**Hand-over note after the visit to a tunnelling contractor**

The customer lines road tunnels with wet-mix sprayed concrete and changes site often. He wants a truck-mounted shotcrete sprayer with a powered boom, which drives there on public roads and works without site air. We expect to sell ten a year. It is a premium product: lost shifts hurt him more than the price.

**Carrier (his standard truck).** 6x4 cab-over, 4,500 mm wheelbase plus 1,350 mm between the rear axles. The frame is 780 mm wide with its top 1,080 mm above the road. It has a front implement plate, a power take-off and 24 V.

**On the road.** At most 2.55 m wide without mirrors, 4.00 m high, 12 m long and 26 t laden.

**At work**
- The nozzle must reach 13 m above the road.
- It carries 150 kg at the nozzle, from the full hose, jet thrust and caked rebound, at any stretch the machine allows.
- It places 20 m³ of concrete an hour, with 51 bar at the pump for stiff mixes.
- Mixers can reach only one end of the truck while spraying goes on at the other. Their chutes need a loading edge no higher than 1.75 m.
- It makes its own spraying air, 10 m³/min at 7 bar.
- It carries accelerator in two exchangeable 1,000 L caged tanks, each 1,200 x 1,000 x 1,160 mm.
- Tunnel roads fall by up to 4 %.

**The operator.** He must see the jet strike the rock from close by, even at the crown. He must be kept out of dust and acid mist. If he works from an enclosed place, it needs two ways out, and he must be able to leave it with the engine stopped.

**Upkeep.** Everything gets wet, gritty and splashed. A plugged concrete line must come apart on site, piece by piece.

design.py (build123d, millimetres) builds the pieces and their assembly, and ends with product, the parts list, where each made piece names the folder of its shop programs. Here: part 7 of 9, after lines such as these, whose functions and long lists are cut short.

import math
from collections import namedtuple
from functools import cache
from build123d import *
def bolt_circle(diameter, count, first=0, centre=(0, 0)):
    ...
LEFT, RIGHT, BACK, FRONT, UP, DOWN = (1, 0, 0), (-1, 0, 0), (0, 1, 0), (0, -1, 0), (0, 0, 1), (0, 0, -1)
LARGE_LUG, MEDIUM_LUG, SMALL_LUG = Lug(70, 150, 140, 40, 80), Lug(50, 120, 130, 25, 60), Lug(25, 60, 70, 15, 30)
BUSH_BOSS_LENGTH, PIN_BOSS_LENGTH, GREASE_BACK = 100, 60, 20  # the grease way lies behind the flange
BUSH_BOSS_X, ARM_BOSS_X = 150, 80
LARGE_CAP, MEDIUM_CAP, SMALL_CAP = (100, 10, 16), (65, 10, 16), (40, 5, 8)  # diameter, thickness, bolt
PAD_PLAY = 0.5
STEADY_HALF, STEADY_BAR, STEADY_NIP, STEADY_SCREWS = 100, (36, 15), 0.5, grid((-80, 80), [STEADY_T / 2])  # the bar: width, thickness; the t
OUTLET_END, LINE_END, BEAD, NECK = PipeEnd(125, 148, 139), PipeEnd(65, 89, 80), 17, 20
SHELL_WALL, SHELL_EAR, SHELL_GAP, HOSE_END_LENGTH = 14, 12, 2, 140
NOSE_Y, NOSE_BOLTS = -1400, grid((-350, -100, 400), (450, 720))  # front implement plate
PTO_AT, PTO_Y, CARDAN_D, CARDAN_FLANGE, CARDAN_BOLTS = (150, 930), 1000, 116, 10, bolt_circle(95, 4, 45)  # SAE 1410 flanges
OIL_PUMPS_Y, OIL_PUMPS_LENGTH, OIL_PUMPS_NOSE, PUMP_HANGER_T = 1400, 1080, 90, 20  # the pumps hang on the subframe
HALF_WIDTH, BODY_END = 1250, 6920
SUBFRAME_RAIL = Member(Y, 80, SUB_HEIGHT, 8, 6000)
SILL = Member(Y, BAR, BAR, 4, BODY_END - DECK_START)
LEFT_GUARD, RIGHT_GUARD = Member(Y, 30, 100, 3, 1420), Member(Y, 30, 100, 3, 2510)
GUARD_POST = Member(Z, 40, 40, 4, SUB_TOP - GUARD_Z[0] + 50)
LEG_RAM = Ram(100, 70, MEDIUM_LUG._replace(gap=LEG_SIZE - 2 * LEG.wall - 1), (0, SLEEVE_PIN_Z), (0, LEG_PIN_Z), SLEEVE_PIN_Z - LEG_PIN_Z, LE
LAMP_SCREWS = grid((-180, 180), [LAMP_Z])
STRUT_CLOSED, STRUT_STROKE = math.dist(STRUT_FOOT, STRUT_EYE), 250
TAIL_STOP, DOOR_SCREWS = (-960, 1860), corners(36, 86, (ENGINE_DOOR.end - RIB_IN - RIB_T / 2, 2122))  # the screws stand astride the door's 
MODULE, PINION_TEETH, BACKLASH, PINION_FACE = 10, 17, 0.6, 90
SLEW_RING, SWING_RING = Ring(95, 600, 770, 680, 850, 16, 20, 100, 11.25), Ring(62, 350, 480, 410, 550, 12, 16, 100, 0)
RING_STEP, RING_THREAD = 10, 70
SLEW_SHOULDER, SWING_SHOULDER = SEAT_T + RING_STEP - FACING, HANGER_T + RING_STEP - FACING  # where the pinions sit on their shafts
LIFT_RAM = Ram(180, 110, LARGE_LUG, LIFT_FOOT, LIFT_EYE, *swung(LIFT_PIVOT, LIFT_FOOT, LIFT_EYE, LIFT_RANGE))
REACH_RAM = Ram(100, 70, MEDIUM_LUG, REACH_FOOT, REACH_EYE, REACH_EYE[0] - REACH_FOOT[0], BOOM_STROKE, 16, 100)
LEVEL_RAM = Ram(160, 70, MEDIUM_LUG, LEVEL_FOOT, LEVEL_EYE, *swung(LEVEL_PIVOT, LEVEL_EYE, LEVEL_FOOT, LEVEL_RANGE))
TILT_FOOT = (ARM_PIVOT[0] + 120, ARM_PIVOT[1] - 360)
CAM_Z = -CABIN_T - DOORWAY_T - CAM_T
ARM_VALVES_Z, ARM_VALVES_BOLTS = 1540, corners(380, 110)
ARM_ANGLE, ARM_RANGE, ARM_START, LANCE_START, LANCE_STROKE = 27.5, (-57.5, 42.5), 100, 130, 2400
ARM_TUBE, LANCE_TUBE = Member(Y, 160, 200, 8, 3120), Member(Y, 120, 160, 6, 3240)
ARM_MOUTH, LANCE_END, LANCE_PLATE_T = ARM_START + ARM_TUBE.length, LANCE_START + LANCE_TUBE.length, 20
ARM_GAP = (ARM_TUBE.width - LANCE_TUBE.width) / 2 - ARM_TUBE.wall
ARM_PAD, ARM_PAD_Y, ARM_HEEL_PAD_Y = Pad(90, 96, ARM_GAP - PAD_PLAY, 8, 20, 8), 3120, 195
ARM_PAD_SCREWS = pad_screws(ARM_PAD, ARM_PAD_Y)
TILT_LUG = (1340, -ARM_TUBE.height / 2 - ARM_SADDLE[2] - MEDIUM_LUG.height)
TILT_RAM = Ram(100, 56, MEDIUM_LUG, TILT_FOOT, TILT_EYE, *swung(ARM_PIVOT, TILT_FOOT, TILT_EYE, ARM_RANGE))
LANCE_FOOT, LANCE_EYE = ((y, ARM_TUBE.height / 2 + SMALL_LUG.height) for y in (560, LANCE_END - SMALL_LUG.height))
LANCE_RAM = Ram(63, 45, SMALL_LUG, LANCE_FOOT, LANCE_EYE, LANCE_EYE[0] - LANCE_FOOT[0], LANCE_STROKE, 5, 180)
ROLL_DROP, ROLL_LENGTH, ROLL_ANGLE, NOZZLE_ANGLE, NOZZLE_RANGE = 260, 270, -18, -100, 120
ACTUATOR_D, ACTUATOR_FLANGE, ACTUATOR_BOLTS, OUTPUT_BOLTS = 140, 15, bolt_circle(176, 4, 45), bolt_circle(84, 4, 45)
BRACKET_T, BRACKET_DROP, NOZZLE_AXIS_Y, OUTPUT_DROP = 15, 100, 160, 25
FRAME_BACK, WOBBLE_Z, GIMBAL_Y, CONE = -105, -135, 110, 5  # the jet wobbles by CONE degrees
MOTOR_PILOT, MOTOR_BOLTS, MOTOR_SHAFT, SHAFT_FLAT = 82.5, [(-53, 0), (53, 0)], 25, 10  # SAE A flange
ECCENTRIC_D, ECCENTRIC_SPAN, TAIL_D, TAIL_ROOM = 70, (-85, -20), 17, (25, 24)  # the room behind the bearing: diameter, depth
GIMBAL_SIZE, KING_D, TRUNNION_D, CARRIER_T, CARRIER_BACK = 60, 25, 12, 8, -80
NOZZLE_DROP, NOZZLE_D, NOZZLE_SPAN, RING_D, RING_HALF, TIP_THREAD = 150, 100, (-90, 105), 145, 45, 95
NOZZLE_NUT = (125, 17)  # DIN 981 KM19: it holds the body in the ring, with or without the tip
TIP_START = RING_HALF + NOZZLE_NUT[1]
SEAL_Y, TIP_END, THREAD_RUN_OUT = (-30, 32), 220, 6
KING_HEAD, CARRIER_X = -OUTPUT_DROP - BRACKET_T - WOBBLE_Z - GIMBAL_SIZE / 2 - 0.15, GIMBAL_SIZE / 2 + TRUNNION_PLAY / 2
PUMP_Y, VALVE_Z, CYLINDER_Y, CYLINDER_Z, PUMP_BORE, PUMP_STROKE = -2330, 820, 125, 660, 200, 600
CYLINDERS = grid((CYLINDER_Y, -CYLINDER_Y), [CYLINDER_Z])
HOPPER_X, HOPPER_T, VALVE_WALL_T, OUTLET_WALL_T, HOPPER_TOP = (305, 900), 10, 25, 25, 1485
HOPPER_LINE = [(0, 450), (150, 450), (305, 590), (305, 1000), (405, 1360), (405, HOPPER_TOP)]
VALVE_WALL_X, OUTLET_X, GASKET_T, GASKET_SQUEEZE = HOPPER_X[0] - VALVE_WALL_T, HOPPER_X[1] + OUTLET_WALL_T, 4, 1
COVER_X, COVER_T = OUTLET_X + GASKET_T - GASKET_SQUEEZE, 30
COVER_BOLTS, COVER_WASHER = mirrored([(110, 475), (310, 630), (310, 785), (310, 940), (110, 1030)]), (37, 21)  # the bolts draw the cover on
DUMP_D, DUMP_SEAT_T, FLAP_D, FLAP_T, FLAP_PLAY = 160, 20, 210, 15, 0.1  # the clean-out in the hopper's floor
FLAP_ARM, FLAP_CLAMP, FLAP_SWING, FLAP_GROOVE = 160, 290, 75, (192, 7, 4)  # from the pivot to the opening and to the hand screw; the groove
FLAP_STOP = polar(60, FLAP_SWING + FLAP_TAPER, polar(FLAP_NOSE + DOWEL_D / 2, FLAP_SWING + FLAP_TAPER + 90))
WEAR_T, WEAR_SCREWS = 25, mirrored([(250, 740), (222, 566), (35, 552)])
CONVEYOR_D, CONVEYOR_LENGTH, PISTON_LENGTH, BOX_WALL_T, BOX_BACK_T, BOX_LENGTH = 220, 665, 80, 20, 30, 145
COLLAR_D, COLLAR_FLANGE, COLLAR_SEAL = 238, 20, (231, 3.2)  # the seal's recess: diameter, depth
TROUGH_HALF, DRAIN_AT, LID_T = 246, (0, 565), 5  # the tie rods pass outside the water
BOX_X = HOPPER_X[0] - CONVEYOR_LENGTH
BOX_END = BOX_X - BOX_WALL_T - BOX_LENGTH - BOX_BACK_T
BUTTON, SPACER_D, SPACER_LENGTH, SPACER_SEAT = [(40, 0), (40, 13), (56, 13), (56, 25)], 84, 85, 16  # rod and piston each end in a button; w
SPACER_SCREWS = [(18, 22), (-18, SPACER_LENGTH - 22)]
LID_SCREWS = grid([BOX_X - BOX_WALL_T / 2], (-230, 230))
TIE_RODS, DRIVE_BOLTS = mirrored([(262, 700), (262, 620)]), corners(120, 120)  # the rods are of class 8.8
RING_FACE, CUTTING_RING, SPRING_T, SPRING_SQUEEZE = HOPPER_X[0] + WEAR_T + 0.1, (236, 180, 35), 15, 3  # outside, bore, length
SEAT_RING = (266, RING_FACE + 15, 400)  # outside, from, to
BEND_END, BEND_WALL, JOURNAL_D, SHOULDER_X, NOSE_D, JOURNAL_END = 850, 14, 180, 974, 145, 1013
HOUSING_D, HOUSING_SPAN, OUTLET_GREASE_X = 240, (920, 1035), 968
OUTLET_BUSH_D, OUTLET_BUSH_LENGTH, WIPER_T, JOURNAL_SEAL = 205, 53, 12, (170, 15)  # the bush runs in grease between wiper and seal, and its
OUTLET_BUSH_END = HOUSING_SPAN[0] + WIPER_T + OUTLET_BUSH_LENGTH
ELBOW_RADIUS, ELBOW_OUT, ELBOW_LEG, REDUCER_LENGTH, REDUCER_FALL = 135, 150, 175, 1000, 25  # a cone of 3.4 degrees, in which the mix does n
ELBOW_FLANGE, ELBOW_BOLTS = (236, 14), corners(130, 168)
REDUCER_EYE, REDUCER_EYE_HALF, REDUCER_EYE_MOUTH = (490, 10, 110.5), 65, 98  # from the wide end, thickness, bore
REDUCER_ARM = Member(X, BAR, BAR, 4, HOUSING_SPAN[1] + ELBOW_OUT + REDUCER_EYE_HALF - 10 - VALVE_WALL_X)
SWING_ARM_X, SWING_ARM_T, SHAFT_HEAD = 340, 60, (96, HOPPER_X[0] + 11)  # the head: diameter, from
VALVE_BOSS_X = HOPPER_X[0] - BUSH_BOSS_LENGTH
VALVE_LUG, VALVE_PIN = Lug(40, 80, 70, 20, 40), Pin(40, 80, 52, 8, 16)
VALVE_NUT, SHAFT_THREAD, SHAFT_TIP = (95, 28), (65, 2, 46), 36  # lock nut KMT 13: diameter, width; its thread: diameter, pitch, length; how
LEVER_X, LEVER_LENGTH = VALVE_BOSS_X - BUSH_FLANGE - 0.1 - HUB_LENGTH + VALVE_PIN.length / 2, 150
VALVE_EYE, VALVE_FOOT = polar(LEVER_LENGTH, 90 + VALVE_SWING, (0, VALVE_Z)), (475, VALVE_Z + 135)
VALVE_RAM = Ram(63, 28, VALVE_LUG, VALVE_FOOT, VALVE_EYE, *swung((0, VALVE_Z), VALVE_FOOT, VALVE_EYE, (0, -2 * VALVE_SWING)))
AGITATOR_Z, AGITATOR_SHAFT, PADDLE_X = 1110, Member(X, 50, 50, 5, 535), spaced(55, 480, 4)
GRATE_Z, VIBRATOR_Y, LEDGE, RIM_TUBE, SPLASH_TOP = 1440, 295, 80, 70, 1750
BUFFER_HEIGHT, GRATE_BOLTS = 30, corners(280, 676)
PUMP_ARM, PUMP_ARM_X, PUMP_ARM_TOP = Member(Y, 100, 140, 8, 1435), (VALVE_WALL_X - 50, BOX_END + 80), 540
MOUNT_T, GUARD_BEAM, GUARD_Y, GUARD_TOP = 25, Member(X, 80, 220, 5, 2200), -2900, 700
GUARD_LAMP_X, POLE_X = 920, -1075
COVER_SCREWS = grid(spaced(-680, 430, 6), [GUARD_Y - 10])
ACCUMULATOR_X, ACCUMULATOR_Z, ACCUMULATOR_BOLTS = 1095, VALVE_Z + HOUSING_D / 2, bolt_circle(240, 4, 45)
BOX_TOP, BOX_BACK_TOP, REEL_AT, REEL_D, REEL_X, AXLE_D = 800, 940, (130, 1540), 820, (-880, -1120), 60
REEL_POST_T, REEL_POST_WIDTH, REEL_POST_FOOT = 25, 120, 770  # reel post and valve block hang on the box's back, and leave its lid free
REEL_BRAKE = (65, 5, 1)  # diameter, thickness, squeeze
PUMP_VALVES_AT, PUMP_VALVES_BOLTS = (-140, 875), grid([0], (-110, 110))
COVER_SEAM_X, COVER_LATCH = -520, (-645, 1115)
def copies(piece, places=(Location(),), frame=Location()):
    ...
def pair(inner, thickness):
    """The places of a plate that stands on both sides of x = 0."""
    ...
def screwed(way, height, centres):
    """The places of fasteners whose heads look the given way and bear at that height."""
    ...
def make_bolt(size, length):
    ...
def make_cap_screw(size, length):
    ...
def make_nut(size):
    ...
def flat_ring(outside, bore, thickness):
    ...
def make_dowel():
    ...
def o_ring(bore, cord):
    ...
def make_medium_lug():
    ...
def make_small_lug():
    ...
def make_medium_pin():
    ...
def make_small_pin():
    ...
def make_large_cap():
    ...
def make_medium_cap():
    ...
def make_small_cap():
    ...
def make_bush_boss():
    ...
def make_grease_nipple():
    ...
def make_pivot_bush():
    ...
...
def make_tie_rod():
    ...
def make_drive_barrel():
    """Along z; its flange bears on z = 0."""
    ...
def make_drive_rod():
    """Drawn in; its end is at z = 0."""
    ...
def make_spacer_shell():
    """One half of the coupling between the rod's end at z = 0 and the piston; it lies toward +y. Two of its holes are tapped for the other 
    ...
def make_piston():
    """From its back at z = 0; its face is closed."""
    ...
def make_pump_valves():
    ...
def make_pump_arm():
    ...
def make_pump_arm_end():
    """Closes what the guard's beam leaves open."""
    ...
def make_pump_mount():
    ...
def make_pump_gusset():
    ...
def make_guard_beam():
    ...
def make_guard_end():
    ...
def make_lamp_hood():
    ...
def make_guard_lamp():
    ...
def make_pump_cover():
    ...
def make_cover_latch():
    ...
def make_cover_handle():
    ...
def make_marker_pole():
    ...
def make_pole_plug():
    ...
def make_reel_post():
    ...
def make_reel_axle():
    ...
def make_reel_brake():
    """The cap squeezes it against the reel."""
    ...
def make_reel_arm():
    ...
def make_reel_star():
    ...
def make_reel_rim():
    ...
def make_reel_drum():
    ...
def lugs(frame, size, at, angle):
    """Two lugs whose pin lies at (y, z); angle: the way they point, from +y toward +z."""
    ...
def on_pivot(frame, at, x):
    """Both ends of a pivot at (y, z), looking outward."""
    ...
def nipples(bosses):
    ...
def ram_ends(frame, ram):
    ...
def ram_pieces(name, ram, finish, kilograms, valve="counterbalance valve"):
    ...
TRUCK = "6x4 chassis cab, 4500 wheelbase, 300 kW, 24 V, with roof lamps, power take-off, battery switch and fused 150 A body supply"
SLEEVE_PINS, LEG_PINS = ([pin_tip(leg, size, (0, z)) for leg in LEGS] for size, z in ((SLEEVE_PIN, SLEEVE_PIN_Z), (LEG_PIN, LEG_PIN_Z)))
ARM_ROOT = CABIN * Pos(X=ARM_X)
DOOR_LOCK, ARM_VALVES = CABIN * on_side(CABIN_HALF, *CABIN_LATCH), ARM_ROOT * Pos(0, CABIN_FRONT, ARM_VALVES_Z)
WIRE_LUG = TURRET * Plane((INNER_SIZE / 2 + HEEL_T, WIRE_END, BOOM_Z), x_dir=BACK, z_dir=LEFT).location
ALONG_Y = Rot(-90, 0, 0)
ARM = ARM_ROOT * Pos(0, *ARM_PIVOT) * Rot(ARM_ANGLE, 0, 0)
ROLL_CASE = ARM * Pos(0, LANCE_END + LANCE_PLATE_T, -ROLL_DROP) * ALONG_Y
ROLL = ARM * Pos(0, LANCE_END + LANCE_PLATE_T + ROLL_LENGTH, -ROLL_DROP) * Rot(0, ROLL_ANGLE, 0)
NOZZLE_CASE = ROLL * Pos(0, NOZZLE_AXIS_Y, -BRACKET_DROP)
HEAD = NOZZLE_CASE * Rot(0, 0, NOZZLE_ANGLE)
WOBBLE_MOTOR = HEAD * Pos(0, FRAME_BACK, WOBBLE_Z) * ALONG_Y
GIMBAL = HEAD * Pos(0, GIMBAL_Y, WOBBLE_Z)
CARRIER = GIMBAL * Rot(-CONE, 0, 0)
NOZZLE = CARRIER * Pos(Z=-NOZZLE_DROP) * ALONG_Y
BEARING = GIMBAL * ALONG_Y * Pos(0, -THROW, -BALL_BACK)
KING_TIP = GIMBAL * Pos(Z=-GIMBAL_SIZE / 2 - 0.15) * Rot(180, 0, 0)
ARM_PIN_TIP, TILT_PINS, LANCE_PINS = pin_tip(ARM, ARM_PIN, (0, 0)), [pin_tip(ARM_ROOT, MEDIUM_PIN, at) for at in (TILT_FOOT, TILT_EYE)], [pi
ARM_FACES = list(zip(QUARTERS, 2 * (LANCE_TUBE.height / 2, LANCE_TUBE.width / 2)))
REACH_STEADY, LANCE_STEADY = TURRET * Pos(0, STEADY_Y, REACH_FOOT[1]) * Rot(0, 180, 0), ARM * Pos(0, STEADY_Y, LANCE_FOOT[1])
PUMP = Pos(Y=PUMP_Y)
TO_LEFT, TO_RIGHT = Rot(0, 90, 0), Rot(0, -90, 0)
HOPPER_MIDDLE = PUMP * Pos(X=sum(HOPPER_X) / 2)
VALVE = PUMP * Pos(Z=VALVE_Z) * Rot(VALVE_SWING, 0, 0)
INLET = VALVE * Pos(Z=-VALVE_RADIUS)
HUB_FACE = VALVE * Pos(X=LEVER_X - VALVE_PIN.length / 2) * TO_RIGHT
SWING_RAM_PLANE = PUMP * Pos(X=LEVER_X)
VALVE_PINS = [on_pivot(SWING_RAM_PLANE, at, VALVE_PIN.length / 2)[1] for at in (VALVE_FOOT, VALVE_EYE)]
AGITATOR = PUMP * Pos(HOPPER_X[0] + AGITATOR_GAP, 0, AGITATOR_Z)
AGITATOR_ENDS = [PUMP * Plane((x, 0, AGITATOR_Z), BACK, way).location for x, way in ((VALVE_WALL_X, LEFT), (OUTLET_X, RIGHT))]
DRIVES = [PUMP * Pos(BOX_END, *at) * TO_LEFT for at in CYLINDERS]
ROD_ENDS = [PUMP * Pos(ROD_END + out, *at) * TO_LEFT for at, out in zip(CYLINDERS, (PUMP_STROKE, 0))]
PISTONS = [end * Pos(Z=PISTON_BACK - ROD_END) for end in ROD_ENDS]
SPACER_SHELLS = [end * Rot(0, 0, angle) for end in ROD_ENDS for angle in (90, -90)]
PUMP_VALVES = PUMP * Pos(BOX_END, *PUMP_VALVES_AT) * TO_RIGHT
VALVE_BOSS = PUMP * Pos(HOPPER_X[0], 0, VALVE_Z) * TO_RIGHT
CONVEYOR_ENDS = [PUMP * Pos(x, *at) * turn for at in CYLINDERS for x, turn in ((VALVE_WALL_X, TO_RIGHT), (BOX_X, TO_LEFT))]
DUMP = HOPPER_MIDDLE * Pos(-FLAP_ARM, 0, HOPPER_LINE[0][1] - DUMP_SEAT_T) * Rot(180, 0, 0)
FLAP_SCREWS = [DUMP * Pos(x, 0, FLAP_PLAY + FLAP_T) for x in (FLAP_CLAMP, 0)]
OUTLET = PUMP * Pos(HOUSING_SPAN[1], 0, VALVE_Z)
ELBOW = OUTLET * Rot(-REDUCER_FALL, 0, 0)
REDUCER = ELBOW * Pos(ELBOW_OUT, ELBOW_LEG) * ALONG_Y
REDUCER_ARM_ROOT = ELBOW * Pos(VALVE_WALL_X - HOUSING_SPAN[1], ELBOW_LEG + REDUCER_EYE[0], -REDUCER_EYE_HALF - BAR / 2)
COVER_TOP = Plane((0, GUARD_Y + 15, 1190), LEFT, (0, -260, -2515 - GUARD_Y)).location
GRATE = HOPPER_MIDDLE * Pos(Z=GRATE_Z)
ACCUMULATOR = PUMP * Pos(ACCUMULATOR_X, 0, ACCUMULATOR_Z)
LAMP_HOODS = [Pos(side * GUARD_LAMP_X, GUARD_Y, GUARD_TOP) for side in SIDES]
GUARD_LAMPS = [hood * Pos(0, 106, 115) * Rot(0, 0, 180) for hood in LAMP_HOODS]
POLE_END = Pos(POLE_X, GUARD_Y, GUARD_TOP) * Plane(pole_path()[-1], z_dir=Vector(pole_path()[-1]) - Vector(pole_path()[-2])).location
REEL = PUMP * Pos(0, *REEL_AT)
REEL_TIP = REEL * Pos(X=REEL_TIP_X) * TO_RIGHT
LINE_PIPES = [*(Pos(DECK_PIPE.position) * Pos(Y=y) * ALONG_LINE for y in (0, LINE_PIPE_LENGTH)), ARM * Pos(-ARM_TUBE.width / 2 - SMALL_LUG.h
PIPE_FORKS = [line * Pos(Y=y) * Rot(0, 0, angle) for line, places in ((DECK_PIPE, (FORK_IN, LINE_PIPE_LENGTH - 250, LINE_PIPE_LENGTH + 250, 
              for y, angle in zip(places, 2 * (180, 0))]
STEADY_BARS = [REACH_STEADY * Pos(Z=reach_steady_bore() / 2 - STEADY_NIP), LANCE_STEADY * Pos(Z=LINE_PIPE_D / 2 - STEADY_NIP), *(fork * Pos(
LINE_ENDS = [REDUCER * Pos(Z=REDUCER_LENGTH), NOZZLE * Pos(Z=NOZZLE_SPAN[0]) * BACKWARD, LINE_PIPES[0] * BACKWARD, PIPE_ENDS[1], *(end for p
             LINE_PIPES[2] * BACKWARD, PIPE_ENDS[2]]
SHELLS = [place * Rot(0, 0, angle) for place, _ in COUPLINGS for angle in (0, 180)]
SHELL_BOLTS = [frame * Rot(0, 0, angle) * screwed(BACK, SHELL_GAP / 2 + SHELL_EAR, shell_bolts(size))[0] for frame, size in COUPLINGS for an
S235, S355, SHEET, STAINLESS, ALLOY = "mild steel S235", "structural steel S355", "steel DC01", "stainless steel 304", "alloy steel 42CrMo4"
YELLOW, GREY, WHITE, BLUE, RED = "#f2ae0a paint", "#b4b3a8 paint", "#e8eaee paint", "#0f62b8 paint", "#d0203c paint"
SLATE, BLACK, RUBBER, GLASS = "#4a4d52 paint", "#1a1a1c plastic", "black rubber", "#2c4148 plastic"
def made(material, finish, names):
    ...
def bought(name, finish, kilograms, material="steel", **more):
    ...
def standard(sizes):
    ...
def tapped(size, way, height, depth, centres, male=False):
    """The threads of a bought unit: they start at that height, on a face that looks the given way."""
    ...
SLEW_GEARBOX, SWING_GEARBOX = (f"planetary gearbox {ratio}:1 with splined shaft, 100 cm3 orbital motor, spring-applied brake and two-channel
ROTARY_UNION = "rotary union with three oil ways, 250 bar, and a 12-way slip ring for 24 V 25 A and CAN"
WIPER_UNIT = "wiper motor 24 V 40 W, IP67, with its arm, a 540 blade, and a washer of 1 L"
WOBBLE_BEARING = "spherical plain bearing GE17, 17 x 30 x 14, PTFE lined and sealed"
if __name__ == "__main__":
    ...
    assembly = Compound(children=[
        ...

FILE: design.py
        *copies(make_arm_pad(), [Pos(Y=y) * turn * Pos(Z=face + play) for y, play in ((ARM_PAD_Y, PAD_PLAY), (ARM_HEEL_PAD_Y, 0)) for turn, face in ARM_FACES], ARM),  # Arm pad
        *copies(make_arm_pad_frame(), [Pos(Y=y) * turn * Pos(Z=face + rise) for y, rise in ((ARM_PAD_Y, ARM_GAP - ARM_PAD.frame), (ARM_HEEL_PAD_Y, 0)) for turn, face in ARM_FACES], ARM),  # Arm pad frame
        *copies(make_bolt(8, 16), [Pos(Y=y) * turn * Pos(Z=face + ARM_GAP + ARM_TUBE.wall) for turn, face in ARM_FACES for y in ARM_PAD_SCREWS], ARM),  # Plate bolt
        ARM * Pos(Y=LANCE_START) * make_lance_tube(),  # Lance tube-1
        ARM * Pos(Y=LANCE_END) * make_lance_plate(),  # Lance plate-1
        *copies(make_bush_boss(), on_pivot(ARM, (0, 0), ARM_BOSS_X)),  # Bush boss
        *copies(make_grease_nipple(), nipples(on_pivot(ARM, (0, 0), ARM_BOSS_X))),  # Grease nipple
        *copies(make_pivot_bush(), on_pivot(ARM, (0, 0), ARM_BOSS_X + BUSH_BOSS_LENGTH)),  # Pivot bush
        *copies(make_medium_lug(), lugs(ARM_ROOT, MEDIUM_LUG, TILT_FOOT, 0) + lugs(ARM, MEDIUM_LUG, TILT_LUG, -90)),  # Medium lug
        *copies(make_small_lug(), lugs(ARM, SMALL_LUG, LANCE_FOOT, 90) + lugs(ARM, SMALL_LUG, LANCE_EYE, 180) + [WIRE_LUG]),  # Small lug
        ARM_PIN_TIP * make_arm_pin(),  # Arm pin-1
        ARM_PIN_TIP * make_large_cap(),  # Large cap
        *copies(make_medium_pin(), TILT_PINS),  # Medium pin
        *copies(make_medium_cap(), TILT_PINS),  # Medium cap
        *copies(make_bolt(16, 40), [place * Pos(Z=LARGE_CAP[1]) for place in (ARM_PIN_TIP, *TILT_PINS)]),  # Cap bolt
        *copies(make_small_pin(), LANCE_PINS),  # Small pin
        *copies(make_small_cap(), [*LANCE_PINS, KING_TIP]),  # Small cap
        *copies(make_bolt(8, 16), [place * Pos(Z=SMALL_CAP[1]) for place in (*LANCE_PINS, KING_TIP)]),  # Plate bolt
        ram_ends(ARM_ROOT, TILT_RAM)[0] * barrel(TILT_RAM),  # Tilt barrel-1
        ram_ends(ARM_ROOT, TILT_RAM)[1] * rod(TILT_RAM),  # Tilt rod-1
        ram_ends(ARM, LANCE_RAM)[0] * barrel(LANCE_RAM),  # Lance barrel-1
        ram_ends(ARM, LANCE_RAM)[1] * rod(LANCE_RAM),  # Lance rod-1
        *copies(make_lance_steady(), [LANCE_STEADY, *PIPE_FORKS]),  # Lance steady
        *copies(make_steady_bar(), STEADY_BARS),  # Steady bar
        *copies(make_cap_screw(12, 30), [bar * place for bar in STEADY_BARS for place in screwed(UP, STEADY_BAR[1], STEADY_SCREWS)]),  # Head screw
        ROLL_CASE * make_roll_case(),  # Roll case-1
        ROLL_CASE * Rot(0, 0, ROLL_ANGLE) * actuator_output(ROLL_LENGTH, 1),  # Roll output-1
        ROLL * make_roll_bracket(),  # Roll bracket-1
        NOZZLE_CASE * make_nozzle_case(),  # Nozzle case-1
        HEAD * actuator_output(-OUTPUT_DROP, -1),  # Nozzle output-1
        *copies(make_cap_screw(12, 30), [case * place for case in (ROLL_CASE, NOZZLE_CASE) for place in screwed(UP, ACTUATOR_FLANGE, ACTUATOR_BOLTS)]),  # Head screw
        *copies(make_cap_screw(12, 30), [*(ROLL * place for place in screwed(BACK, BRACKET_T, OUTPUT_BOLTS)), *(HEAD * place for place in screwed(DOWN, -OUTPUT_DROP - BRACKET_T, OUTPUT_BOLTS)),
                                         *(WOBBLE_MOTOR * place for place in screwed(DOWN, -15, MOTOR_BOLTS))]),  # Head screw
        HEAD * make_nozzle_frame(),  # Nozzle frame-1
        WOBBLE_MOTOR * make_orbital_motor(),  # Wobble motor-1
        WOBBLE_MOTOR * make_wobble_shaft(),  # Wobble shaft-1
        GIMBAL * ALONG_Y * make_eccentric(),  # Eccentric-1
        BEARING * make_wobble_race(),  # Wobble race-1
        BEARING * Rot(-CONE, 0, 0) * make_wobble_ball(),  # Wobble ball-1
        HEAD * Pos(SHAFT_FLAT + 20, ECCENTRIC_SPAN[0] + 15, WOBBLE_Z) * Rot(0, 90, 0) * make_set_screw(),  # Set screw-1
        KING_TIP * make_king_post(),  # King post-1
        GIMBAL * make_gimbal_block(),  # Gimbal block-1
        *copies(make_shoulder_screw(), on_pivot(GIMBAL, (0, 0), GIMBAL_SIZE / 2)),  # Trunnion screw
        *copies(make_carrier_side(), pair(CARRIER_X, CARRIER_T), CARRIER),  # Carrier side
        CARRIER * make_carrier_web(),  # Carrier web-1
        CARRIER * Pos(Y=CARRIER_BACK + tail_profile()[-1][1]) * Rot(90, 0, 0) * make_carrier_tail(),  # Carrier tail-1
        NOZZLE * make_injection_ring(),  # Injection ring-1
        NOZZLE * make_nozzle_body(),  # Nozzle body-1
        NOZZLE * Pos(Z=SEAL_Y[0]) * o_ring(95, 3),  # Nozzle seal-1
        NOZZLE * Pos(Z=SEAL_Y[1]) * o_ring(92, 3),  # Tip seal-1
        NOZZLE * Pos(Z=RING_HALF) * make_nozzle_nut(),  # Nozzle nut-1
        NOZZLE * make_nozzle_tip(),  # Nozzle tip-1
        *copies(make_hopper_shell(), [Rot(0, 0, 0), Rot(0, 0, 180)], HOPPER_MIDDLE),  # Hopper shell
        DUMP * make_dump_seat(),  # Dump seat-1
        DUMP * Pos(Z=FLAP_PLAY) * make_dump_flap(),  # Dump flap-1
        DUMP * Pos(FLAP_ARM, 0, (FLAP_PLAY + FLAP_GROOVE[2]) / 2) * o_ring(178, 5),  # Flap seal-1
        *copies(make_flap_screw(), FLAP_SCREWS),  # Flap screw
        DUMP * Pos(*FLAP_STOP) * make_dowel(),  # Dowel
        PUMP * Pos(X=VALVE_WALL_X) * make_valve_wall(),  # Valve wall-1
        PUMP * Pos(X=HOPPER_X[1]) * make_outlet_wall(),  # Outlet wall-1
        PUMP * Pos(X=OUTLET_X - GASKET_SQUEEZE / 2) * make_cover_gasket(),  # Cover gasket-1
        PUMP * Pos(X=COVER_X) * make_outlet_cover(),  # Outlet cover-1
        PUMP * Pos(OUTLET_BUSH_END, 0, VALVE_Z) * TO_RIGHT * make_outlet_bush(),  # Outlet bush-1
        *copies(flat_ring(*COVER_WASHER, GASKET_T - GASKET_SQUEEZE), screwed(LEFT, OUTLET_X, COVER_BOLTS), PUMP),  # Cover washer
        *copies(make_bolt(20, 55), screwed(LEFT, COVER_X + COVER_T, COVER_BOLTS), PUMP),  # Tie bolt
        OUTLET * TO_RIGHT * make_outlet_housing(),  # Outlet housing-1
        ELBOW * make_outlet_elbow(),  # Outlet elbow-1
        *copies(make_cap_screw(12, 30), screwed(LEFT, ELBOW_FLANGE[1], ELBOW_BOLTS), ELBOW),  # Head screw
        REDUCER * make_outlet_reducer(),  # Outlet reducer-1
        REDUCER_ARM_ROOT * make_reducer_arm(),  # Reducer arm-1
        REDUCER_ARM_ROOT * Pos(X=REDUCER_ARM.length) * TO_LEFT * make_plug(SILL),  # Sill plug
        ELBOW * Pos(ELBOW_OUT, ELBOW_LEG + REDUCER_EYE[0]) * make_reducer_eye(),  # Reducer eye-1
        *copies(make_hose_end(), LINE_ENDS),  # Hose end
        *copies(make_line_pipe(), LINE_PIPES),  # Line pipe
        *copies(coupling_shell(OUTLET_END), SHELLS[:2]),  # Outlet shell
        *copies(coupling_shell(LINE_END), SHELLS[2:]),  # Line shell
        *copies(make_cap_screw(12, 30), SHELL_BOLTS),  # Head screw
        ACCUMULATOR * make_accumulator_seat(),  # Accumulator seat-1
        ACCUMULATOR * Pos(Z=15) * make_accumulator(),  # Accumulator-1
        *copies(make_hopper_rim(), [Rot(0, 0, 0), Rot(180, 0, 0)], PUMP * Pos(Z=HOPPER_TOP + RIM_TUBE / 2)),  # Hopper rim
        *copies(make_splash_board(), [Rot(0, 0, 0), Rot(0, 180, 0)], PUMP * Pos((rim_path()[0][0] + rim_path()[-1][0]) / 2, 0, (SPLASH_TOP + HOPPER_TOP + RIM_TUBE) / 2)),  # Splash board
        PUMP * Pos(Y=-HOPPER_LINE[-1][0] - 4) * make_hopper_band(),  # Hopper band-1
        *copies(make_grate_ledge(), [Rot(0, 0, 0), Rot(0, 0, 180)], GRATE * Pos(Z=-BUFFER_HEIGHT)),  # Grate ledge
        *copies(make_grate_buffer(), screwed(UP, -BUFFER_HEIGHT, GRATE_BOLTS), GRATE),  # Grate buffer
        GRATE * make_grate(),  # Grate-1
        GRATE * Pos(0, VIBRATOR_Y, 10) * make_vibrator(),  # Vibrator-1
        *copies(make_bolt(10, 20), [*(GRATE * Pos(x, VIBRATOR_Y, 20) for x in (-60, 60)), *(ACCUMULATOR * Pos(*at, 25) for at in ACCUMULATOR_BOLTS), *(PUMP_VALVES * Pos(*at, 10) for at in PUMP_VALVES_BOLTS)]),  # Floor bolt
        *copies(make_bolt(10, 20), screwed(UP, 10, GRATE_BOLTS), GRATE),  # Floor bolt
        AGITATOR * make_agitator_shaft(),  # Agitator shaft-1
        *copies(make_paddle(), [Pos(X=x) * Rot(90 * k, 0, 0) for k, x in enumerate(PADDLE_X)], AGITATOR),  # Paddle
        AGITATOR_ENDS[0] * make_orbital_motor(),  # Agitator motor-1
        AGITATOR_ENDS[0] * square_drive(VALVE_WALL_T),  # Agitator drive-1
        AGITATOR_ENDS[1] * make_agitator_bearing(),  # Agitator bearing-1
        AGITATOR_ENDS[1] * square_drive(OUTLET_WALL_T),  # Agitator stub-1
        *copies(make_cap_screw(12, 30), [end * place for end in AGITATOR_ENDS for place in screwed(DOWN, -15, MOTOR_BOLTS)]),  # Head screw
        PUMP * Pos(X=HOPPER_X[0]) * make_wear_plate(),  # Wear plate-1
        *copies(make_cap_screw(12, 45), screwed(RIGHT, VALVE_WALL_X, WEAR_SCREWS), PUMP),  # Wear plate screw
        INLET * Pos(X=RING_FACE) * TO_LEFT * make_cutting_ring(),  # Cutting ring-1
        INLET * Pos(X=RING_FACE + CUTTING_RING[2] - SPRING_SQUEEZE / 2) * TO_LEFT * make_rubber_spring(),  # Rubber spring-1
        INLET * Pos(X=SEAT_RING[2]) * TO_RIGHT * make_seat_ring(),  # Seat ring-1

        VALVE * make_s_tube(),  # S tube-1
        VALVE * Pos(X=JOURNAL_END) * TO_RIGHT * make_journal(),  # Journal-1
        PUMP * Pos(OUTLET_BUSH_END, 0, VALVE_Z) * TO_LEFT * flat_ring(JOURNAL_SEAL[0], NOSE_D, JOURNAL_SEAL[1]),  # Journal seal-1
        PUMP * Pos(HOUSING_SPAN[0], 0, VALVE_Z) * TO_LEFT * flat_ring(OUTLET_BUSH_D, JOURNAL_D - 0.2, WIPER_T),  # Journal wiper-1
        VALVE * Pos(X=SWING_ARM_X) * make_swing_arm(),  # Swing arm-1
        HUB_FACE * Pos(Z=SHAFT_TIP) * make_valve_shaft(),  # Valve shaft-1
        VALVE_BOSS * make_bush_boss(),  # Bush boss
        VALVE_BOSS * Pos(Z=2) * make_shaft_seal(),  # Shaft seal-1
        *copies(make_grease_nipple(), [*nipples([VALVE_BOSS]), PUMP * screwed(FRONT, -HOUSING_D / 2, [(OUTLET_GREASE_X, VALVE_Z)])[0]]),  # Grease nipple
        PUMP * Pos(VALVE_BOSS_X, 0, VALVE_Z) * TO_RIGHT * make_pivot_bush(),  # Pivot bush
        *copies(make_valve_lever(), pair(VALVE_LUG.gap / 2, VALVE_LUG.thickness), VALVE * Pos(X=LEVER_X)),  # Valve lever
        HUB_FACE * make_lever_hub(),  # Lever hub-1
        HUB_FACE * make_valve_nut(),  # Valve nut-1
        PUMP * Pos(Y=VALVE_FOOT[0] + VALVE_LUG.height) * make_swing_bracket(),  # Swing bracket-1
        *copies(make_swing_gusset(), [Pos(Z=62), Pos(Z=-77)], PUMP * Pos(Z=VALVE_FOOT[1])),  # Swing gusset
        *copies(make_valve_lug(), lugs(SWING_RAM_PLANE, VALVE_LUG, VALVE_FOOT, 180)),  # Valve lug
        ram_ends(SWING_RAM_PLANE, VALVE_RAM)[0] * barrel(VALVE_RAM, False),  # Valve barrel-1
        ram_ends(SWING_RAM_PLANE, VALVE_RAM)[1] * rod(VALVE_RAM),  # Valve rod-1
        *copies(make_valve_pin(), VALVE_PINS),  # Valve pin
        REEL_TIP * make_medium_cap(),  # Medium cap
        REEL_TIP * Pos(Z=MEDIUM_CAP[1]) * make_bolt(16, 40),  # Cap bolt
        *copies(make_conveyor(), [Pos(0, *at) for at in CYLINDERS], PUMP),  # Conveyor
        *copies(make_conveyor_collar(), CONVEYOR_ENDS),  # Conveyor collar
        *copies(o_ring(220, 4), [end * Pos(Z=COLLAR_SEAL[1] / 2) for end in CONVEYOR_ENDS]),  # Conveyor seal
        PUMP * Pos(X=BOX_X - BOX_WALL_T) * make_box_front(),  # Box front-1
        PUMP * Pos(X=BOX_END) * make_box_back(),  # Box back-1
        PUMP * Pos(X=BOX_END + BOX_BACK_T) * make_box_trough(),  # Box trough-1
        PUMP * Pos(Z=BOX_TOP) * make_box_lid(),  # Box lid-1
        *copies(make_bolt(8, 16), screwed(UP, BOX_TOP + LID_T, LID_SCREWS), PUMP),  # Plate bolt
        PUMP * screwed(RIGHT, BOX_END, [DRAIN_AT])[0] * make_drain_plug(),  # Drain plug-1
        *copies(make_tie_rod(), screwed(LEFT, HOPPER_X[0] - 2, TIE_RODS), PUMP),  # Tie rod
        *copies(make_nut(20), screwed(RIGHT, BOX_END, TIE_RODS), PUMP),  # Tie nut
        *copies(make_drive_barrel(), DRIVES),  # Drive barrel
        *copies(make_drive_rod(), ROD_ENDS),  # Drive rod
        *copies(make_cap_screw(16, 50), [drive * place for drive in DRIVES for place in screwed(DOWN, -20, DRIVE_BOLTS)]),  # Flange screw
        *copies(make_piston(), PISTONS),  # Piston
        *copies(make_spacer_shell(), SPACER_SHELLS),  # Spacer shell
        *copies(make_cap_screw(12, 30), [shell * place for shell in SPACER_SHELLS[::2] for place in screwed(BACK, SPACER_SEAT, SPACER_SCREWS)]),  # Head screw
        PUMP_VALVES * make_pump_valves(),  # Pump valves-1
        *copies(make_pump_arm(), [Pos(x, NOSE_Y - MOUNT_T - PUMP_ARM.length, PUMP_ARM_TOP - PUMP_ARM.height / 2) for x in PUMP_ARM_X]),  # Pump arm
        *copies(make_pump_arm_end(), [Pos(x, NOSE_Y - MOUNT_T - PUMP_ARM.length - 5) for x in PUMP_ARM_X]),  # Pump arm end
        Pos(Y=NOSE_Y) * make_pump_mount(),  # Pump mount-1
        *copies(make_pump_gusset(), [Pos(x - 7.5, NOSE_Y - MOUNT_T) for x in PUMP_ARM_X]),  # Pump gusset
        *copies(make_bolt(20, 55), screwed(FRONT, NOSE_Y - MOUNT_T, NOSE_BOLTS)),  # Tie bolt
        Pos(-GUARD_BEAM.length / 2, GUARD_Y, GUARD_TOP - GUARD_BEAM.height / 2) * make_guard_beam(),  # Guard beam-1
        *copies(make_guard_end(), pair(GUARD_BEAM.length / 2, 5), Pos(0, GUARD_Y, GUARD_TOP - GUARD_BEAM.height / 2)),  # Guard end
        *copies(make_lamp_hood(), LAMP_HOODS),  # Lamp hood
        *copies(make_guard_lamp(), GUARD_LAMPS),  # Guard lamp
        *copies(make_bolt(8, 16), [lamp * screwed(FRONT, -4, [(0, 0)])[0] for lamp in GUARD_LAMPS]),  # Plate bolt
        make_pump_cover(),  # Pump cover-1
        *copies(make_cap_screw(6, 16), screwed(UP, GUARD_TOP + 3, COVER_SCREWS)),  # Bay roof screw
        *copies(make_cover_handle(), [COVER_TOP * Pos(160, 110) * Rot(0, 0, 90), PUMP * Pos(BOX_X - BOX_WALL_T - BOX_LENGTH / 2, 0, BOX_TOP + LID_T) * Rot(0, 0, 90)]),  # Cover handle
        Pos(COVER_LATCH[0], GUARD_Y + 15, COVER_LATCH[1]) * make_cover_latch(),  # Cover latch-1
        Pos(POLE_X, GUARD_Y, GUARD_TOP) * make_marker_pole(),  # Marker pole-1
        PUMP * Pos(X=BOX_END - REEL_POST_T) * make_reel_post(),  # Reel post-1
        POLE_END * make_pole_plug(),  # Pole plug-1
        REEL_TIP * make_reel_axle(),  # Reel axle-1
        REEL_TIP * Pos(Z=REEL_BRAKE[2] / 2 - REEL_BRAKE[1]) * make_reel_brake(),  # Reel brake-1
        REEL * Pos(X=REEL_X[0] + 40) * Rot(-22, 0, 0) * make_reel_arm(),  # Reel arm-1
        *copies(make_reel_star(), [Pos(X=x) for x in REEL_X], REEL),  # Reel star
        *copies(make_reel_rim(), [Pos(X=x - 3) * TO_LEFT for x in REEL_X], REEL),  # Reel rim
        REEL * Pos(X=REEL_X[1]) * make_reel_drum(),  # Reel drum-1
        DOOR_LOCK * Pos(Z=CAM_Z) * Rot(180, 0, 0) * make_small_cap(),  # Small cap
        DOOR_LOCK * Pos(Z=CAM_Z - SMALL_CAP[1]) * Rot(180, 0, 0) * make_bolt(8, 16),  # Plate bolt
        *copies(make_bolt(8, 16), screwed(BACK, 8, ARM_VALVES_BOLTS), ARM_VALVES),  # Plate bolt
        *copies(make_medium_cap(), LEG_PINS + SLEEVE_PINS + VALVE_PINS),  # Medium cap
        *copies(make_bolt(16, 40), [place * Pos(Z=MEDIUM_CAP[1]) for place in LEG_PINS + SLEEVE_PINS + VALVE_PINS]),  # Cap bolt
        *copies(make_cap_screw(6, 16), screwed(RIGHT, -HALF_WIDTH, DOOR_SCREWS)),  # Bay roof screw
    ])

    pieces = {
        "Chassis": bought(TRUCK, "#26272a paint", 6630, threads=[*tapped(20, FRONT, NOSE_Y, 40, NOSE_BOLTS), *tapped(12, BACK, PTO_Y, 25, on_pto(CARDAN_BOLTS))]),
        "Cab": {**bought(TRUCK, WHITE, 750), "inside": "#2a2c30 plastic"},
        **{name: bought(TRUCK, *look) for name, look in {
            "Front tyre": (RUBBER, 65, "rubber"), "Rear tyre": (RUBBER, 70, "rubber"), "Front wheel": ("#d5d9df paint", 75), "Twin wheel": ("#d5d9df paint", 155), "Screen": (GLASS, 42, "glass"),
            "Cab trim": (BLACK, 137, "PP"), "Bumper": ("#3f4349 plastic", 148, "PP"), "Lamp bar": ("chrome", 25.6), "Signal lamps": ("#f08a10 plastic", 1.6, "PC"), "Extinguisher": (RED, 15),
            "Fuel tank": ("aluminium", 195, "aluminium")}.items()},
        **made(S355, GREY, "Subframe rail, Cross member, Sill, Tie plate, Ring seat, Seat floor, Seat web, Stabilizer beam, Leg sleeve, Sleeve lid, Leg, Leg foot, "
                           "Outrigger, Cradle outrigger, Pump hanger, Pump cradle, Corner plate, Platform brace, Post gusset, Tank stop, Tail beam, Tail cross, Platform post, Platform bar, Platform side, Tray hanger"),
        **made(S235, GREY, "Deck, Alley floor, Front floor, Rear floor, Left floor, Mudguard, Mudguard lip, Mudguard stay, Guard post, Tool box hanger, Tail pipe, Pipe sleeve, Lamp bracket, Lamp cage, Tray"),
        **made(S355, SLATE, "Cabin cradle"),
        **made(S235, WHITE, "Left guard, Right guard"),
        **made(S235, RED, "Underrun bar"),
        **made(SHEET, "#cfd0cc paint", "Tool box, Tool box end, Tool box lid"),
        **made(ALLOY, "steel", "Sleeve pin, Leg pin"),
        **ram_pieces("Leg", LEG_RAM, SLATE, 42, "pilot check valve and two-channel pressure switch"),
        **{f"{name} plug": bought(f"ribbed tube plug {size.width} x {size.height}", "#a9a89e plastic", kilograms, "HDPE") for name, size, kilograms in (
            ("Rail", SUBFRAME_RAIL, 0.15), ("Sill", SILL, 0.04), ("Guard", LEFT_GUARD, 0.035), ("Stay", GUARD_POST, 0.017))},
        "Tail lamp": bought("LED tail lamp 24 V", "#c8202c plastic", 1.5, "PC", threads=tapped(6, FRONT, 0, 15, LAMP_SCREWS)),
        "Reflector": bought("self-adhesive side reflector 100 x 36", "#f08a10 plastic", 0.05, "acrylic"),
        "Dosing pump": bought("progressive-cavity dosing pump 0.6 to 16 L/min, 12 bar, with hydraulic motor, gauge and flowmeter", "#1c4c8c paint", 70),
        "Vessel": bought("accelerator filter vessel 18 L, 16 bar", "stainless steel", 16, "stainless steel"),
        **{name: bought("caged tank 1000 L, 1200 x 1000 x 1160, empty", *look) for name, look in {
            "Tank pallet": ("zinc steel", 43), "Tank bottle": ("#eeece6 plastic", 16, "HDPE")}.items()},
        "Strap": bought("ratchet lashing 45 mm, 20 kN", "#e0b48c plastic", 0.5, "fabric"),
        "Ratchet": bought("ratchet lashing 45 mm, 20 kN", "zinc steel", 0.9),
        **made(S355, YELLOW, "Small cap"),
        **standard({"Tie bolt": "ISO4017 M20x55", "Plate bolt": "ISO4017 M8x16"}),
        **made(S235, GREY, "Bay post, Jamb, Right rail, Left rail, Keeper"),
        **made(S235, WHITE, "Door rib"),
        **made(SHEET, GREY, "Right roof, Right wall, Front wall, Rear wall, Left roof, Left wall, Left side, Slope"),
        **made(SHEET, SLATE, "Niche"),
        **made(S235, SLATE, "Slope step"),
        **made(SHEET, "#9a8a72 paint", "Recess, Recess shelf"),
        **made(SHEET, WHITE, "Cooler door, Water door, Compressor door, Engine door, Oil door, Cabinet door, Window frame"),
        **made(S235, WHITE, "Compressor rim, Engine rim, Oil rim, Vent rim"),
        **made(SHEET, "#8f8d88 paint", "Cooler grille, Compressor grille, Engine grille, Oil grille"),
        **made("rubber EPDM", "#3c3c40 rubber", "Oil flap, Door skirt, Bay window edge, Window edge"),
        "Bay window": bought("toughened glass 5 mm, cut to size", "#9fb4b0 plastic", 2.8, "glass"),
        "Work lamp": bought("LED work lamp 24 V 30 W", "#c9ced2 plastic", 0.9, "aluminium", threads=tapped(8, FRONT, 0, 20, [(0, 0)])),
        **standard({"Bay roof screw": "ISO4762 M6x16"}),
        **{f"Hinge {part}": bought("weld-on butt hinge 100 x 60, greased", "steel", 0.12) for part in ("leaf", "flap")},
        **{f"Lid hinge {part}": bought("weld-on torque hinge 100 x 60, 8 Nm, with stops", "steel", 0.12) for part in ("leaf", "flap")},
        **{name: bought("weld-in T-handle latch with detents and adjustable grip", "stainless steel", 0.2, "stainless steel") for name in ("Latch", "Latch handle")},
        **{f"Strut {part}": bought(f"gas spring 28/14 x {STRUT_STROKE} with weld-on studs, filled to its door's weight, 400 to 1400 N", *look) for part, look in {
            "barrel": (BLACK, 0.5), "rod": ("chrome", 0.35), "stud": ("steel", 0.03)}.items()},
        **made(STAINLESS, "stainless steel", "Water shell, Water side, Water lid, Baffle, Dip tube, Oil shell, Oil side, Oil back, Oil spigot, Oil lid, Tank foot, Cabinet body, Cabinet end, Cabinet front, Cabinet frame"),
        "Cabinet seal": bought("self-adhesive closed-cell EPDM foam strip 15 x 7, for enclosures to IP65", RUBBER, 0.05, "foam"),
        "Cable entry": bought("split cable entry frame IP65 with its gasket, and nine grommets that grip cables of 8 to 24", BLACK, 0.35, "PA6-GF30"),
        **made("FR4", "green", "Valve board"),
        "Oil cooler": bought("oil cooler 35 kW with two fans 24 V 200 W", "#2b2c2e paint", 85, "aluminium"),
        "Compressor": bought("screw compressor set 12 m3/min at 7 bar with 110 kW diesel engine, silencer, tailpipe and coolers, on rubber mounts", "#5a6068 paint", 1762),
        "Valve bank": bought("load-sensing proportional valve bank, 10 sections, CAN, 24 V, with port reliefs, hand overrides, enable valve, and an inlet behind it for the emergency pump", "#30343a paint", 75),
        "Washer": bought("hydraulic pressure washer 180 bar", "#1c4c8c paint", 24),
        "Auxiliary pumps": bought("emergency pump 24 V 2 kW with its own start button, and grease pump with hand gun, on one base", "#30343a paint", 32),
        "Oil pumps": bought("three piston pumps 71, 71 and 18 cm3 and a gear pump 16 cm3, through drive, 250 bar", "#30343a paint", 125, threads=tapped(12, FRONT, -OIL_PUMPS_NOSE, 20, CARDAN_BOLTS)),
        "Cardan shaft": bought("sliding cardan shaft, series 1410, 310 long", SLATE, 9),
        "Water filler": bought("weld-in filler neck with vented cap", "stainless steel", 0.8, "stainless steel"),
        "Oil filter": bought("weld-in tank-top return filter 10 um with breather, level and temperature sensors", "stainless steel", 5, "stainless steel"),
        "Controller": bought("mobile safety controller 24 V 10 W, PL d, two CAN buses", "aluminium", 1.4, "aluminium"),
        "Safety relay": bought("two-channel safety relay 24 V with two 40 A contactors, terminals and fuses of 10, 25, 70 and 100 A", "#e0c020 plastic", 1.1, "PC"),
        "Stop button": bought("mushroom stop button in its box, two channels, 24 V", RED, 0.3, "PC", threads=tapped(8, FRONT, 0, 20, [(0, 0)])),
        "Pendant": bought("pump pendant with stop button and 150 N holding magnet, 24 V", "#7a2a34 plastic", 0.85, "PC"),
        **standard({"Floor bolt": "ISO4017 M10x20", "Flange screw": "ISO4762 M16x50", "Standoff": "STANDOFF M3x10", "Board screw": "ISO7045 M3x6"}),
        **made(S355, YELLOW, "Turret foot, Turret cheek, Turret web, Turret tail, Boom flange, Boom web, Boom heel, Lift saddle, Boom collar, Mouth plate, Hose cover, Inner boom, "
                             "Boom pad frame, Head cheek, Head plate, Head floor, Hanger plate, Hanger arm, Bush boss, Pin boss, Large lug, Medium lug, Reach lug, Head lug, Large cap, Medium cap, "
                             "Pin stop, Hanger rib, Reach steady, Lance steady, Steady bar"),
        **made(S235, GREY, "Ring guard"),
        **made(S235, SLATE, "Hanger hood"),
        **made(S355, SLATE, "Hanger tie, Hanger lug"),
        **made(ALLOY, "steel", "Pinion, Boom pin, Large pin, Medium pin"),
        **made("phosphor bronze", "bronze", "Pivot bush"),
        **made("acetal (POM)", BLACK, "Boom pad"),
        **made(STAINLESS, "stainless steel", "Boom pad shim"),
        "Feed clamp": bought("split block clamp for hoses 85, 40 and 28, with its screws and weld plate", BLACK, 4.4),
        "Oil clamp": bought("split block clamp for hoses 44, 40 and 3 x 30, with its screws and long weld plate", BLACK, 2.6),
        "Grease nipple": bought("grease nipple DIN 71412 M8", "zinc steel", 0.006, threads=tapped(8, UP, 0, 8, [(0, 0)], True)),
        "Slew race": bought("four-point ball slewing ring 970 x 600 x 100, module 10, with lip seals", "blackened steel", 120),
        "Slew gear": bought("four-point ball slewing ring 970 x 600 x 100, module 10, with lip seals", "blackened steel", 150,
                            threads=tapped(20, UP, SLEW_RING.height, RING_THREAD, bolt_circle(SLEW_RING.gear_circle, SLEW_RING.bolts, SLEW_RING.first))),
        "Swing race": bought("four-point ball slewing ring 640 x 350 x 100, module 10, with lip seals", "blackened steel", 57,
                             threads=tapped(16, UP, SWING_RING.height, RING_THREAD, bolt_circle(SWING_RING.plain_circle, SWING_RING.bolts, SWING_RING.first))),
        "Swing gear": bought("four-point ball slewing ring 640 x 350 x 100, module 10, with lip seals", "blackened steel", 74),
        "Slew gearbox": bought(SLEW_GEARBOX, SLATE, 55),
        "Swing gearbox": bought(SWING_GEARBOX, SLATE, 55),
        "Slew shaft": bought(SLEW_GEARBOX, "steel", 7, threads=tapped(16, UP, SLEW_SHOULDER + PINION_FACE - 1, 40, [(0, 0)])),
        "Swing shaft": bought(SWING_GEARBOX, "steel", 7, threads=tapped(16, UP, SWING_SHOULDER + PINION_FACE - 1, 40, [(0, 0)])),
        **ram_pieces("Lift", LIFT_RAM, YELLOW, 230),
        **ram_pieces("Reach", REACH_RAM, YELLOW, 150),
        **ram_pieces("Level", LEVEL_RAM, YELLOW, 88),
        "Union head": bought(ROTARY_UNION, "zinc steel", 14),
        "Union body": bought(ROTARY_UNION, "zinc steel", 14),
        "Slot trim": bought("rubber edge strip 40 x 6, cut to length", RUBBER, 0.25, "rubber"),
        **standard({"Dowel": "ISO8734 12x30"}),
        "Inclinometer": bought("two-channel CAN inclinometer 24 V", BLACK, 0.2, "aluminium", threads=tapped(8, UP, 0, 12, [(0, 0)], True)),
        "Wire sensor": bought("two-channel CAN draw-wire sensor 3 m, 24 V", BLACK, 1, "aluminium", threads=tapped(8, UP, 0, 12, [(0, 0)], True)),
        "Junction box": bought("terminal box IP66 with CAN input module 24 V", WHITE, 6),
        "Floodlight": {**bought("LED floodlight 24 V 100 W", BLACK, 4.3, "aluminium"), "inside": "#dfe8ee plastic"},
        "Boom lamp": bought("LED work lamp 24 V 70 W", BLACK, 3, "aluminium"),
        **standard({"Slew race screw": "ISO4762 M20x100", "Boom pad screw": "ISO4762 M10x25", "Cap bolt": "ISO4017 M16x40"}),
        **made(S355, YELLOW, "Cabin floor, Cabin roof, Roof ring, Cabin left, Cabin right, Cabin beam, Door frame, Grab rail, Arm cheek, Arm shelf, Cabin keel"),
        **made(S235, YELLOW, "Cabin back, Cabin front, Cabin hatch, Cabin door, Hose duct, Rain strip, Lamp arm"),
        **made(S235, "#1a1a1c paint", "Door stiffener"),
        "Door seal": bought("self-adhesive soft EPDM foam strip 20 x 3, 3 kPa", RUBBER, 0.05, "foam"),
        "Cabin glass": bought("toughened glass 5 mm, cut to size", "#7f8c90 plastic", 8.5, "glass"),
        "Windscreen": bought("laminated glass 8 mm, cut to size", GLASS, 13, "glass"),
        "Wiper motor": bought(WIPER_UNIT, BLACK, 2.6, "PP"),
        "Wiper arm": bought(WIPER_UNIT, "blackened steel", 0.5),
        "Air unit": bought("cabin overpressure unit 24 V 400 W: fan for 60 m3/h of fresh air, P3 dust and acid mist filters, heater, demister nozzles and relief flap", SLATE, 16),
        "Door cam": bought("ramped latch cam with inside lever, for a 14 mm square", "zinc steel", 0.32),
        "Door lock": bought("weld-in door handle with detents, open and shut", YELLOW, 0.2),
        "Door handle": bought("weld-in door handle with detents, open and shut", "#b8860b paint", 0.9, threads=tapped(8, DOWN, CAM_Z + 0.1, 21, [(0, 0)])),
        "Arm valves": bought("load-sensing proportional valve bank, 5 sections, CAN, 24 V", "#c9c6b8 paint", 26),
        "Seat": bought("suspension seat with belt and emergency hammer", BLACK, 32, "PP"),
        "Desk": bought("control desk 24 V with two CAN joysticks, display and stop button", BLACK, 18),
        **standard({"Roof screw": "ISO4762 M16x100"}),
        **made(S355, YELLOW, "Arm tube, Arm heel, Arm saddle, Arm pad frame, Arm collar, Hose clip, Lance tube, Lance plate, Small lug, Carrier side, Carrier web, Eccentric"),
        **made(S235, YELLOW, "Roll bracket, Nozzle frame"),
        **made(STAINLESS, "stainless steel", "Injection ring"),
        **made(S355, "steel", "King post, Carrier tail"),
        **made(ALLOY, "steel", "Arm pin, Small pin"),
        "Nozzle body": {**made(STAINLESS, "stainless steel", "Nozzle body")["Nozzle body"], "threads": [{"male": True, "d": TIP_THREAD, "pitch": 2, "from": [0, 0, NOZZLE_SPAN[1]], "to": [0, 0, RING_HALF]}]},
        **made("phosphor bronze", "bronze", "Gimbal block"),
        **made("acetal (POM)", BLACK, "Arm pad"),
        **ram_pieces("Tilt", TILT_RAM, YELLOW, 46, "counterbalance valve and two-channel CAN stroke sensor"),
        **ram_pieces("Lance", LANCE_RAM, YELLOW, 61, "holding valve, cushioned ends, two-channel CAN stroke sensor"),
        "Roll case": bought("helical rotary actuator 360 degrees, 1100 Nm at 210 bar, with holding valve and CAN encoder", YELLOW, 22),
        "Roll output": bought("helical rotary actuator 360 degrees, 1100 Nm at 210 bar, with holding valve and CAN encoder", YELLOW, 5, threads=tapped(12, UP, ROLL_LENGTH, 22, OUTPUT_BOLTS)),
        "Nozzle case": bought("helical rotary actuator 240 degrees, 1100 Nm at 210 bar, with holding valve and CAN encoder", YELLOW, 19),
        "Nozzle output": bought("helical rotary actuator 240 degrees, 1100 Nm at 210 bar, with holding valve and CAN encoder", YELLOW, 5, threads=tapped(12, DOWN, -OUTPUT_DROP, 22, OUTPUT_BOLTS)),
        "Wobble motor": bought("orbital hydraulic motor 50 cm3, 100 Nm", YELLOW, 6),
        "Wobble shaft": bought("orbital hydraulic motor 50 cm3, 100 Nm", "steel", 0.5),
        "Wobble race": bought(WOBBLE_BEARING, "steel", 0.025),
        "Wobble ball": bought(WOBBLE_BEARING, "steel", 0.025),
        "Hose union": bought("weld-on hose union G3/4", "steel", 0.45),
        "Trunnion screw": bought("shoulder screw 12 x 10, M10", "blackened steel", 0.03, threads=tapped(10, UP, 0, 14, [(0, 0)], True)),
        "Nozzle tip": bought("polyurethane nozzle tip 65 to 45 mm", BLACK, 1.4, "TPU", threads=[{"male": False, "d": TIP_THREAD, "pitch": 2, "from": [0, 0, TIP_START + THREAD_RUN_OUT], "to": [0, 0, NOZZLE_SPAN[1]]}]),
        "Nozzle nut": bought("slotted lock nut DIN 981 KM19, M95 x 2", "zinc steel", 0.66, threads=[{"male": False, "d": TIP_THREAD, "pitch": 2, "from": [0, 0, 0], "to": [0, 0, NOZZLE_NUT[1]]}]),
        **standard({"Head screw": "ISO4762 M12x30", "Set screw": "ISO4026 M8x20", "Nozzle seal": "ORING 95x3", "Tip seal": "ORING 92x3"}),
        "Valve wall": {**made(S355, BLUE, "Valve wall")["Valve wall"], "threads": tapped(20, RIGHT, 0, VALVE_WALL_T, TIE_RODS)},
        **made(S355, BLUE, "Outlet wall, Outlet cover, Outlet housing, Dump seat, Dump flap, Valve lug, Accumulator seat, Grate ledge, Agitator shaft, Paddle, Seat ring, Swing arm, Valve lever, Lever hub, "
                           "Swing bracket, Swing gusset, Box front, Box lid, Conveyor collar"),
        "Box back": {**made(S355, BLUE, "Box back")["Box back"], "threads": tapped(27, RIGHT, 0, BOX_BACK_T, [DRAIN_AT])},
        "Conveyor": {**made(S355, BLUE, "Conveyor")["Conveyor"], "inside": "chrome"},
        **made(S355, "chrome", "Journal"),
        "Valve shaft": {**made(ALLOY, "chrome", "Valve shaft")["Valve shaft"], "threads": [{"male": True, "d": SHAFT_THREAD[0], "pitch": SHAFT_THREAD[1], "from": [0, 0, 0], "to": [0, 0, -SHAFT_THREAD[2]]}]},
        "Valve nut": bought("lock nut KMT 13, M65 x 2, with locking pins", "blackened steel", 0.7, threads=[{"male": False, "d": SHAFT_THREAD[0], "pitch": SHAFT_THREAD[1], "from": [0, 0, 0], "to": [0, 0, VALVE_NUT[1]]}]),
        **made("phosphor bronze", "bronze", "Outlet bush"),
        **made(S235, BLUE, "Hopper shell, Hopper rim, Splash board, Box trough"),
        **made(S355, "#7a6a50 paint", "Grate"),
        **made("cast steel", BLUE, "S tube"),
        **made("wear steel 450 HB", "steel", "Wear plate"),
        **made(ALLOY, "steel", "Cutting ring, Valve pin"),
        **made("rubber NBR", RUBBER, "Rubber spring, Cover gasket, Reel brake"),
        **made(S355, YELLOW, "Pump arm, Pump arm end, Pump mount, Pump gusset, Reducer arm, Reducer eye"),
        **made(S235, "#66655f paint", "Guard beam, Guard end, Reel post, Reel arm"),
        **made(S235, "#1a1a1c paint", "Cover handle"),
        **made(S355, "#66655f paint", "Marker pole, Reel axle"),
        **made(S235, WHITE, "Lamp hood"),
        **made(S235, "#d6d6d8 paint", "Pump cover, Hopper band"),
        **made(S235, RED, "Reel star, Reel rim, Reel drum"),
        **ram_pieces("Valve", VALVE_RAM, BLUE, 7, "cushioned ends and greased bearing eyes"),
        "Drive barrel": bought("hydraulic cylinder 100/56 x 600, 250 bar, front flange, with end switches", BLUE, 26),
        "Drive rod": bought("hydraulic cylinder 100/56 x 600, 250 bar, front flange, with end switches", "chrome", 18),
        "Piston": bought("concrete piston DN200, polyurethane on a steel core", "#c8501e plastic", 9, "TPU"),
        "Spacer shell": bought("half of a split spacer coupling 84 x 131 for DN200 concrete pistons", "zinc steel", 2.3, threads=tapped(12, FRONT, SHELL_GAP / 2, 30, [(-x, z) for x, z in SPACER_SCREWS])),
        "Agitator motor": bought("orbital hydraulic motor 250 cm3, 500 Nm, with slurry seal and square drive", BLUE, 8),
        "Agitator drive": bought("orbital hydraulic motor 250 cm3, 500 Nm, with slurry seal and square drive", "steel", 1.3),
        "Agitator bearing": bought("flange bearing with slurry seal and square stub", BLUE, 2.5),
        "Agitator stub": bought("flange bearing with slurry seal and square stub", "steel", 1.2),
        "Accumulator": bought("bladder accumulator 10 L, 330 bar, with foot flange", BLUE, 34),
        "Vibrator": bought("grate vibrator 24 V 100 W", SLATE, 4),
        "Grate buffer": bought("rubber buffer 40 x 30 with M10 stud and M10 thread", RUBBER, 0.08, "rubber", threads=[*tapped(10, UP, 0, 10, [(0, 0)], True), *tapped(10, UP, BUFFER_HEIGHT, 12, [(0, 0)])]),
        "Shaft seal": bought("polyurethane lip seal 80 x 95 x 12", RUBBER, 0.03, "TPU"),
        "Journal seal": bought("polyurethane U-ring 145 x 170 x 15, 200 bar", RUBBER, 0.1, "TPU"),
        "Journal wiper": bought("polyurethane wiper 180 x 205 x 12, lets spent grease out", RUBBER, 0.1, "TPU"),
        "Outlet elbow": bought("hardened concrete elbow DN125, 90 degrees, radius 135, with a flange and its O-ring, and a 5.5 inch end, 85 bar", BLUE, 9.5),
        "Outlet reducer": bought("hardened concrete reducer DN125 to DN65 x 1000, 85 bar", "#3c3c40 paint", 18),
        **{f"{name} shell": bought(f"half of a two-bolt cup coupling {inches} inch with its gasket, 130 bar", "zinc steel", kilograms, threads=tapped(12, FRONT, SHELL_GAP / 2, SHELL_EAR, shell_bolts(size)[1:]))
           for name, size, inches, kilograms in (("Outlet", OUTLET_END, 5.5, 2), ("Line", LINE_END, 3.5, 1.3))},
        "Hose end": bought("swaged end of the DN65 concrete hose, 3.5 inch, 85 bar", "zinc steel", 2.5),
        "Line pipe": bought("hardened concrete pipe DN65 x 1500, 3.5 inch ends, 85 bar", "#3c3c40 paint", 15),
        "Flap screw": bought("tommy screw M16 x 33 with collar", "zinc steel", 0.32, threads=tapped(16, UP, 0, FLAP_T + 18, [(0, 0)], True)),
        "Drain plug": bought("screw plug DIN 910 M27 x 2 with sealing ring", "brass", 0.15, "brass", threads=tapped(27, UP, 0, 16, [(0, 0)], True)),
        "Cover latch": bought("weld-on over-centre latch 110 x 40", "#1a1a1c paint", 0.25),
        "Pole plug": bought("ribbed tube plug 30, round", BLACK, 0.009, "HDPE"),
        "Pump valves": bought("concrete pump valve block 24 V, 130 L/min, with a relief at 230 bar, a reducing valve that holds S-valve, agitator and accumulator at 210 bar, and accumulator dump valve", "#30343a paint", 20),
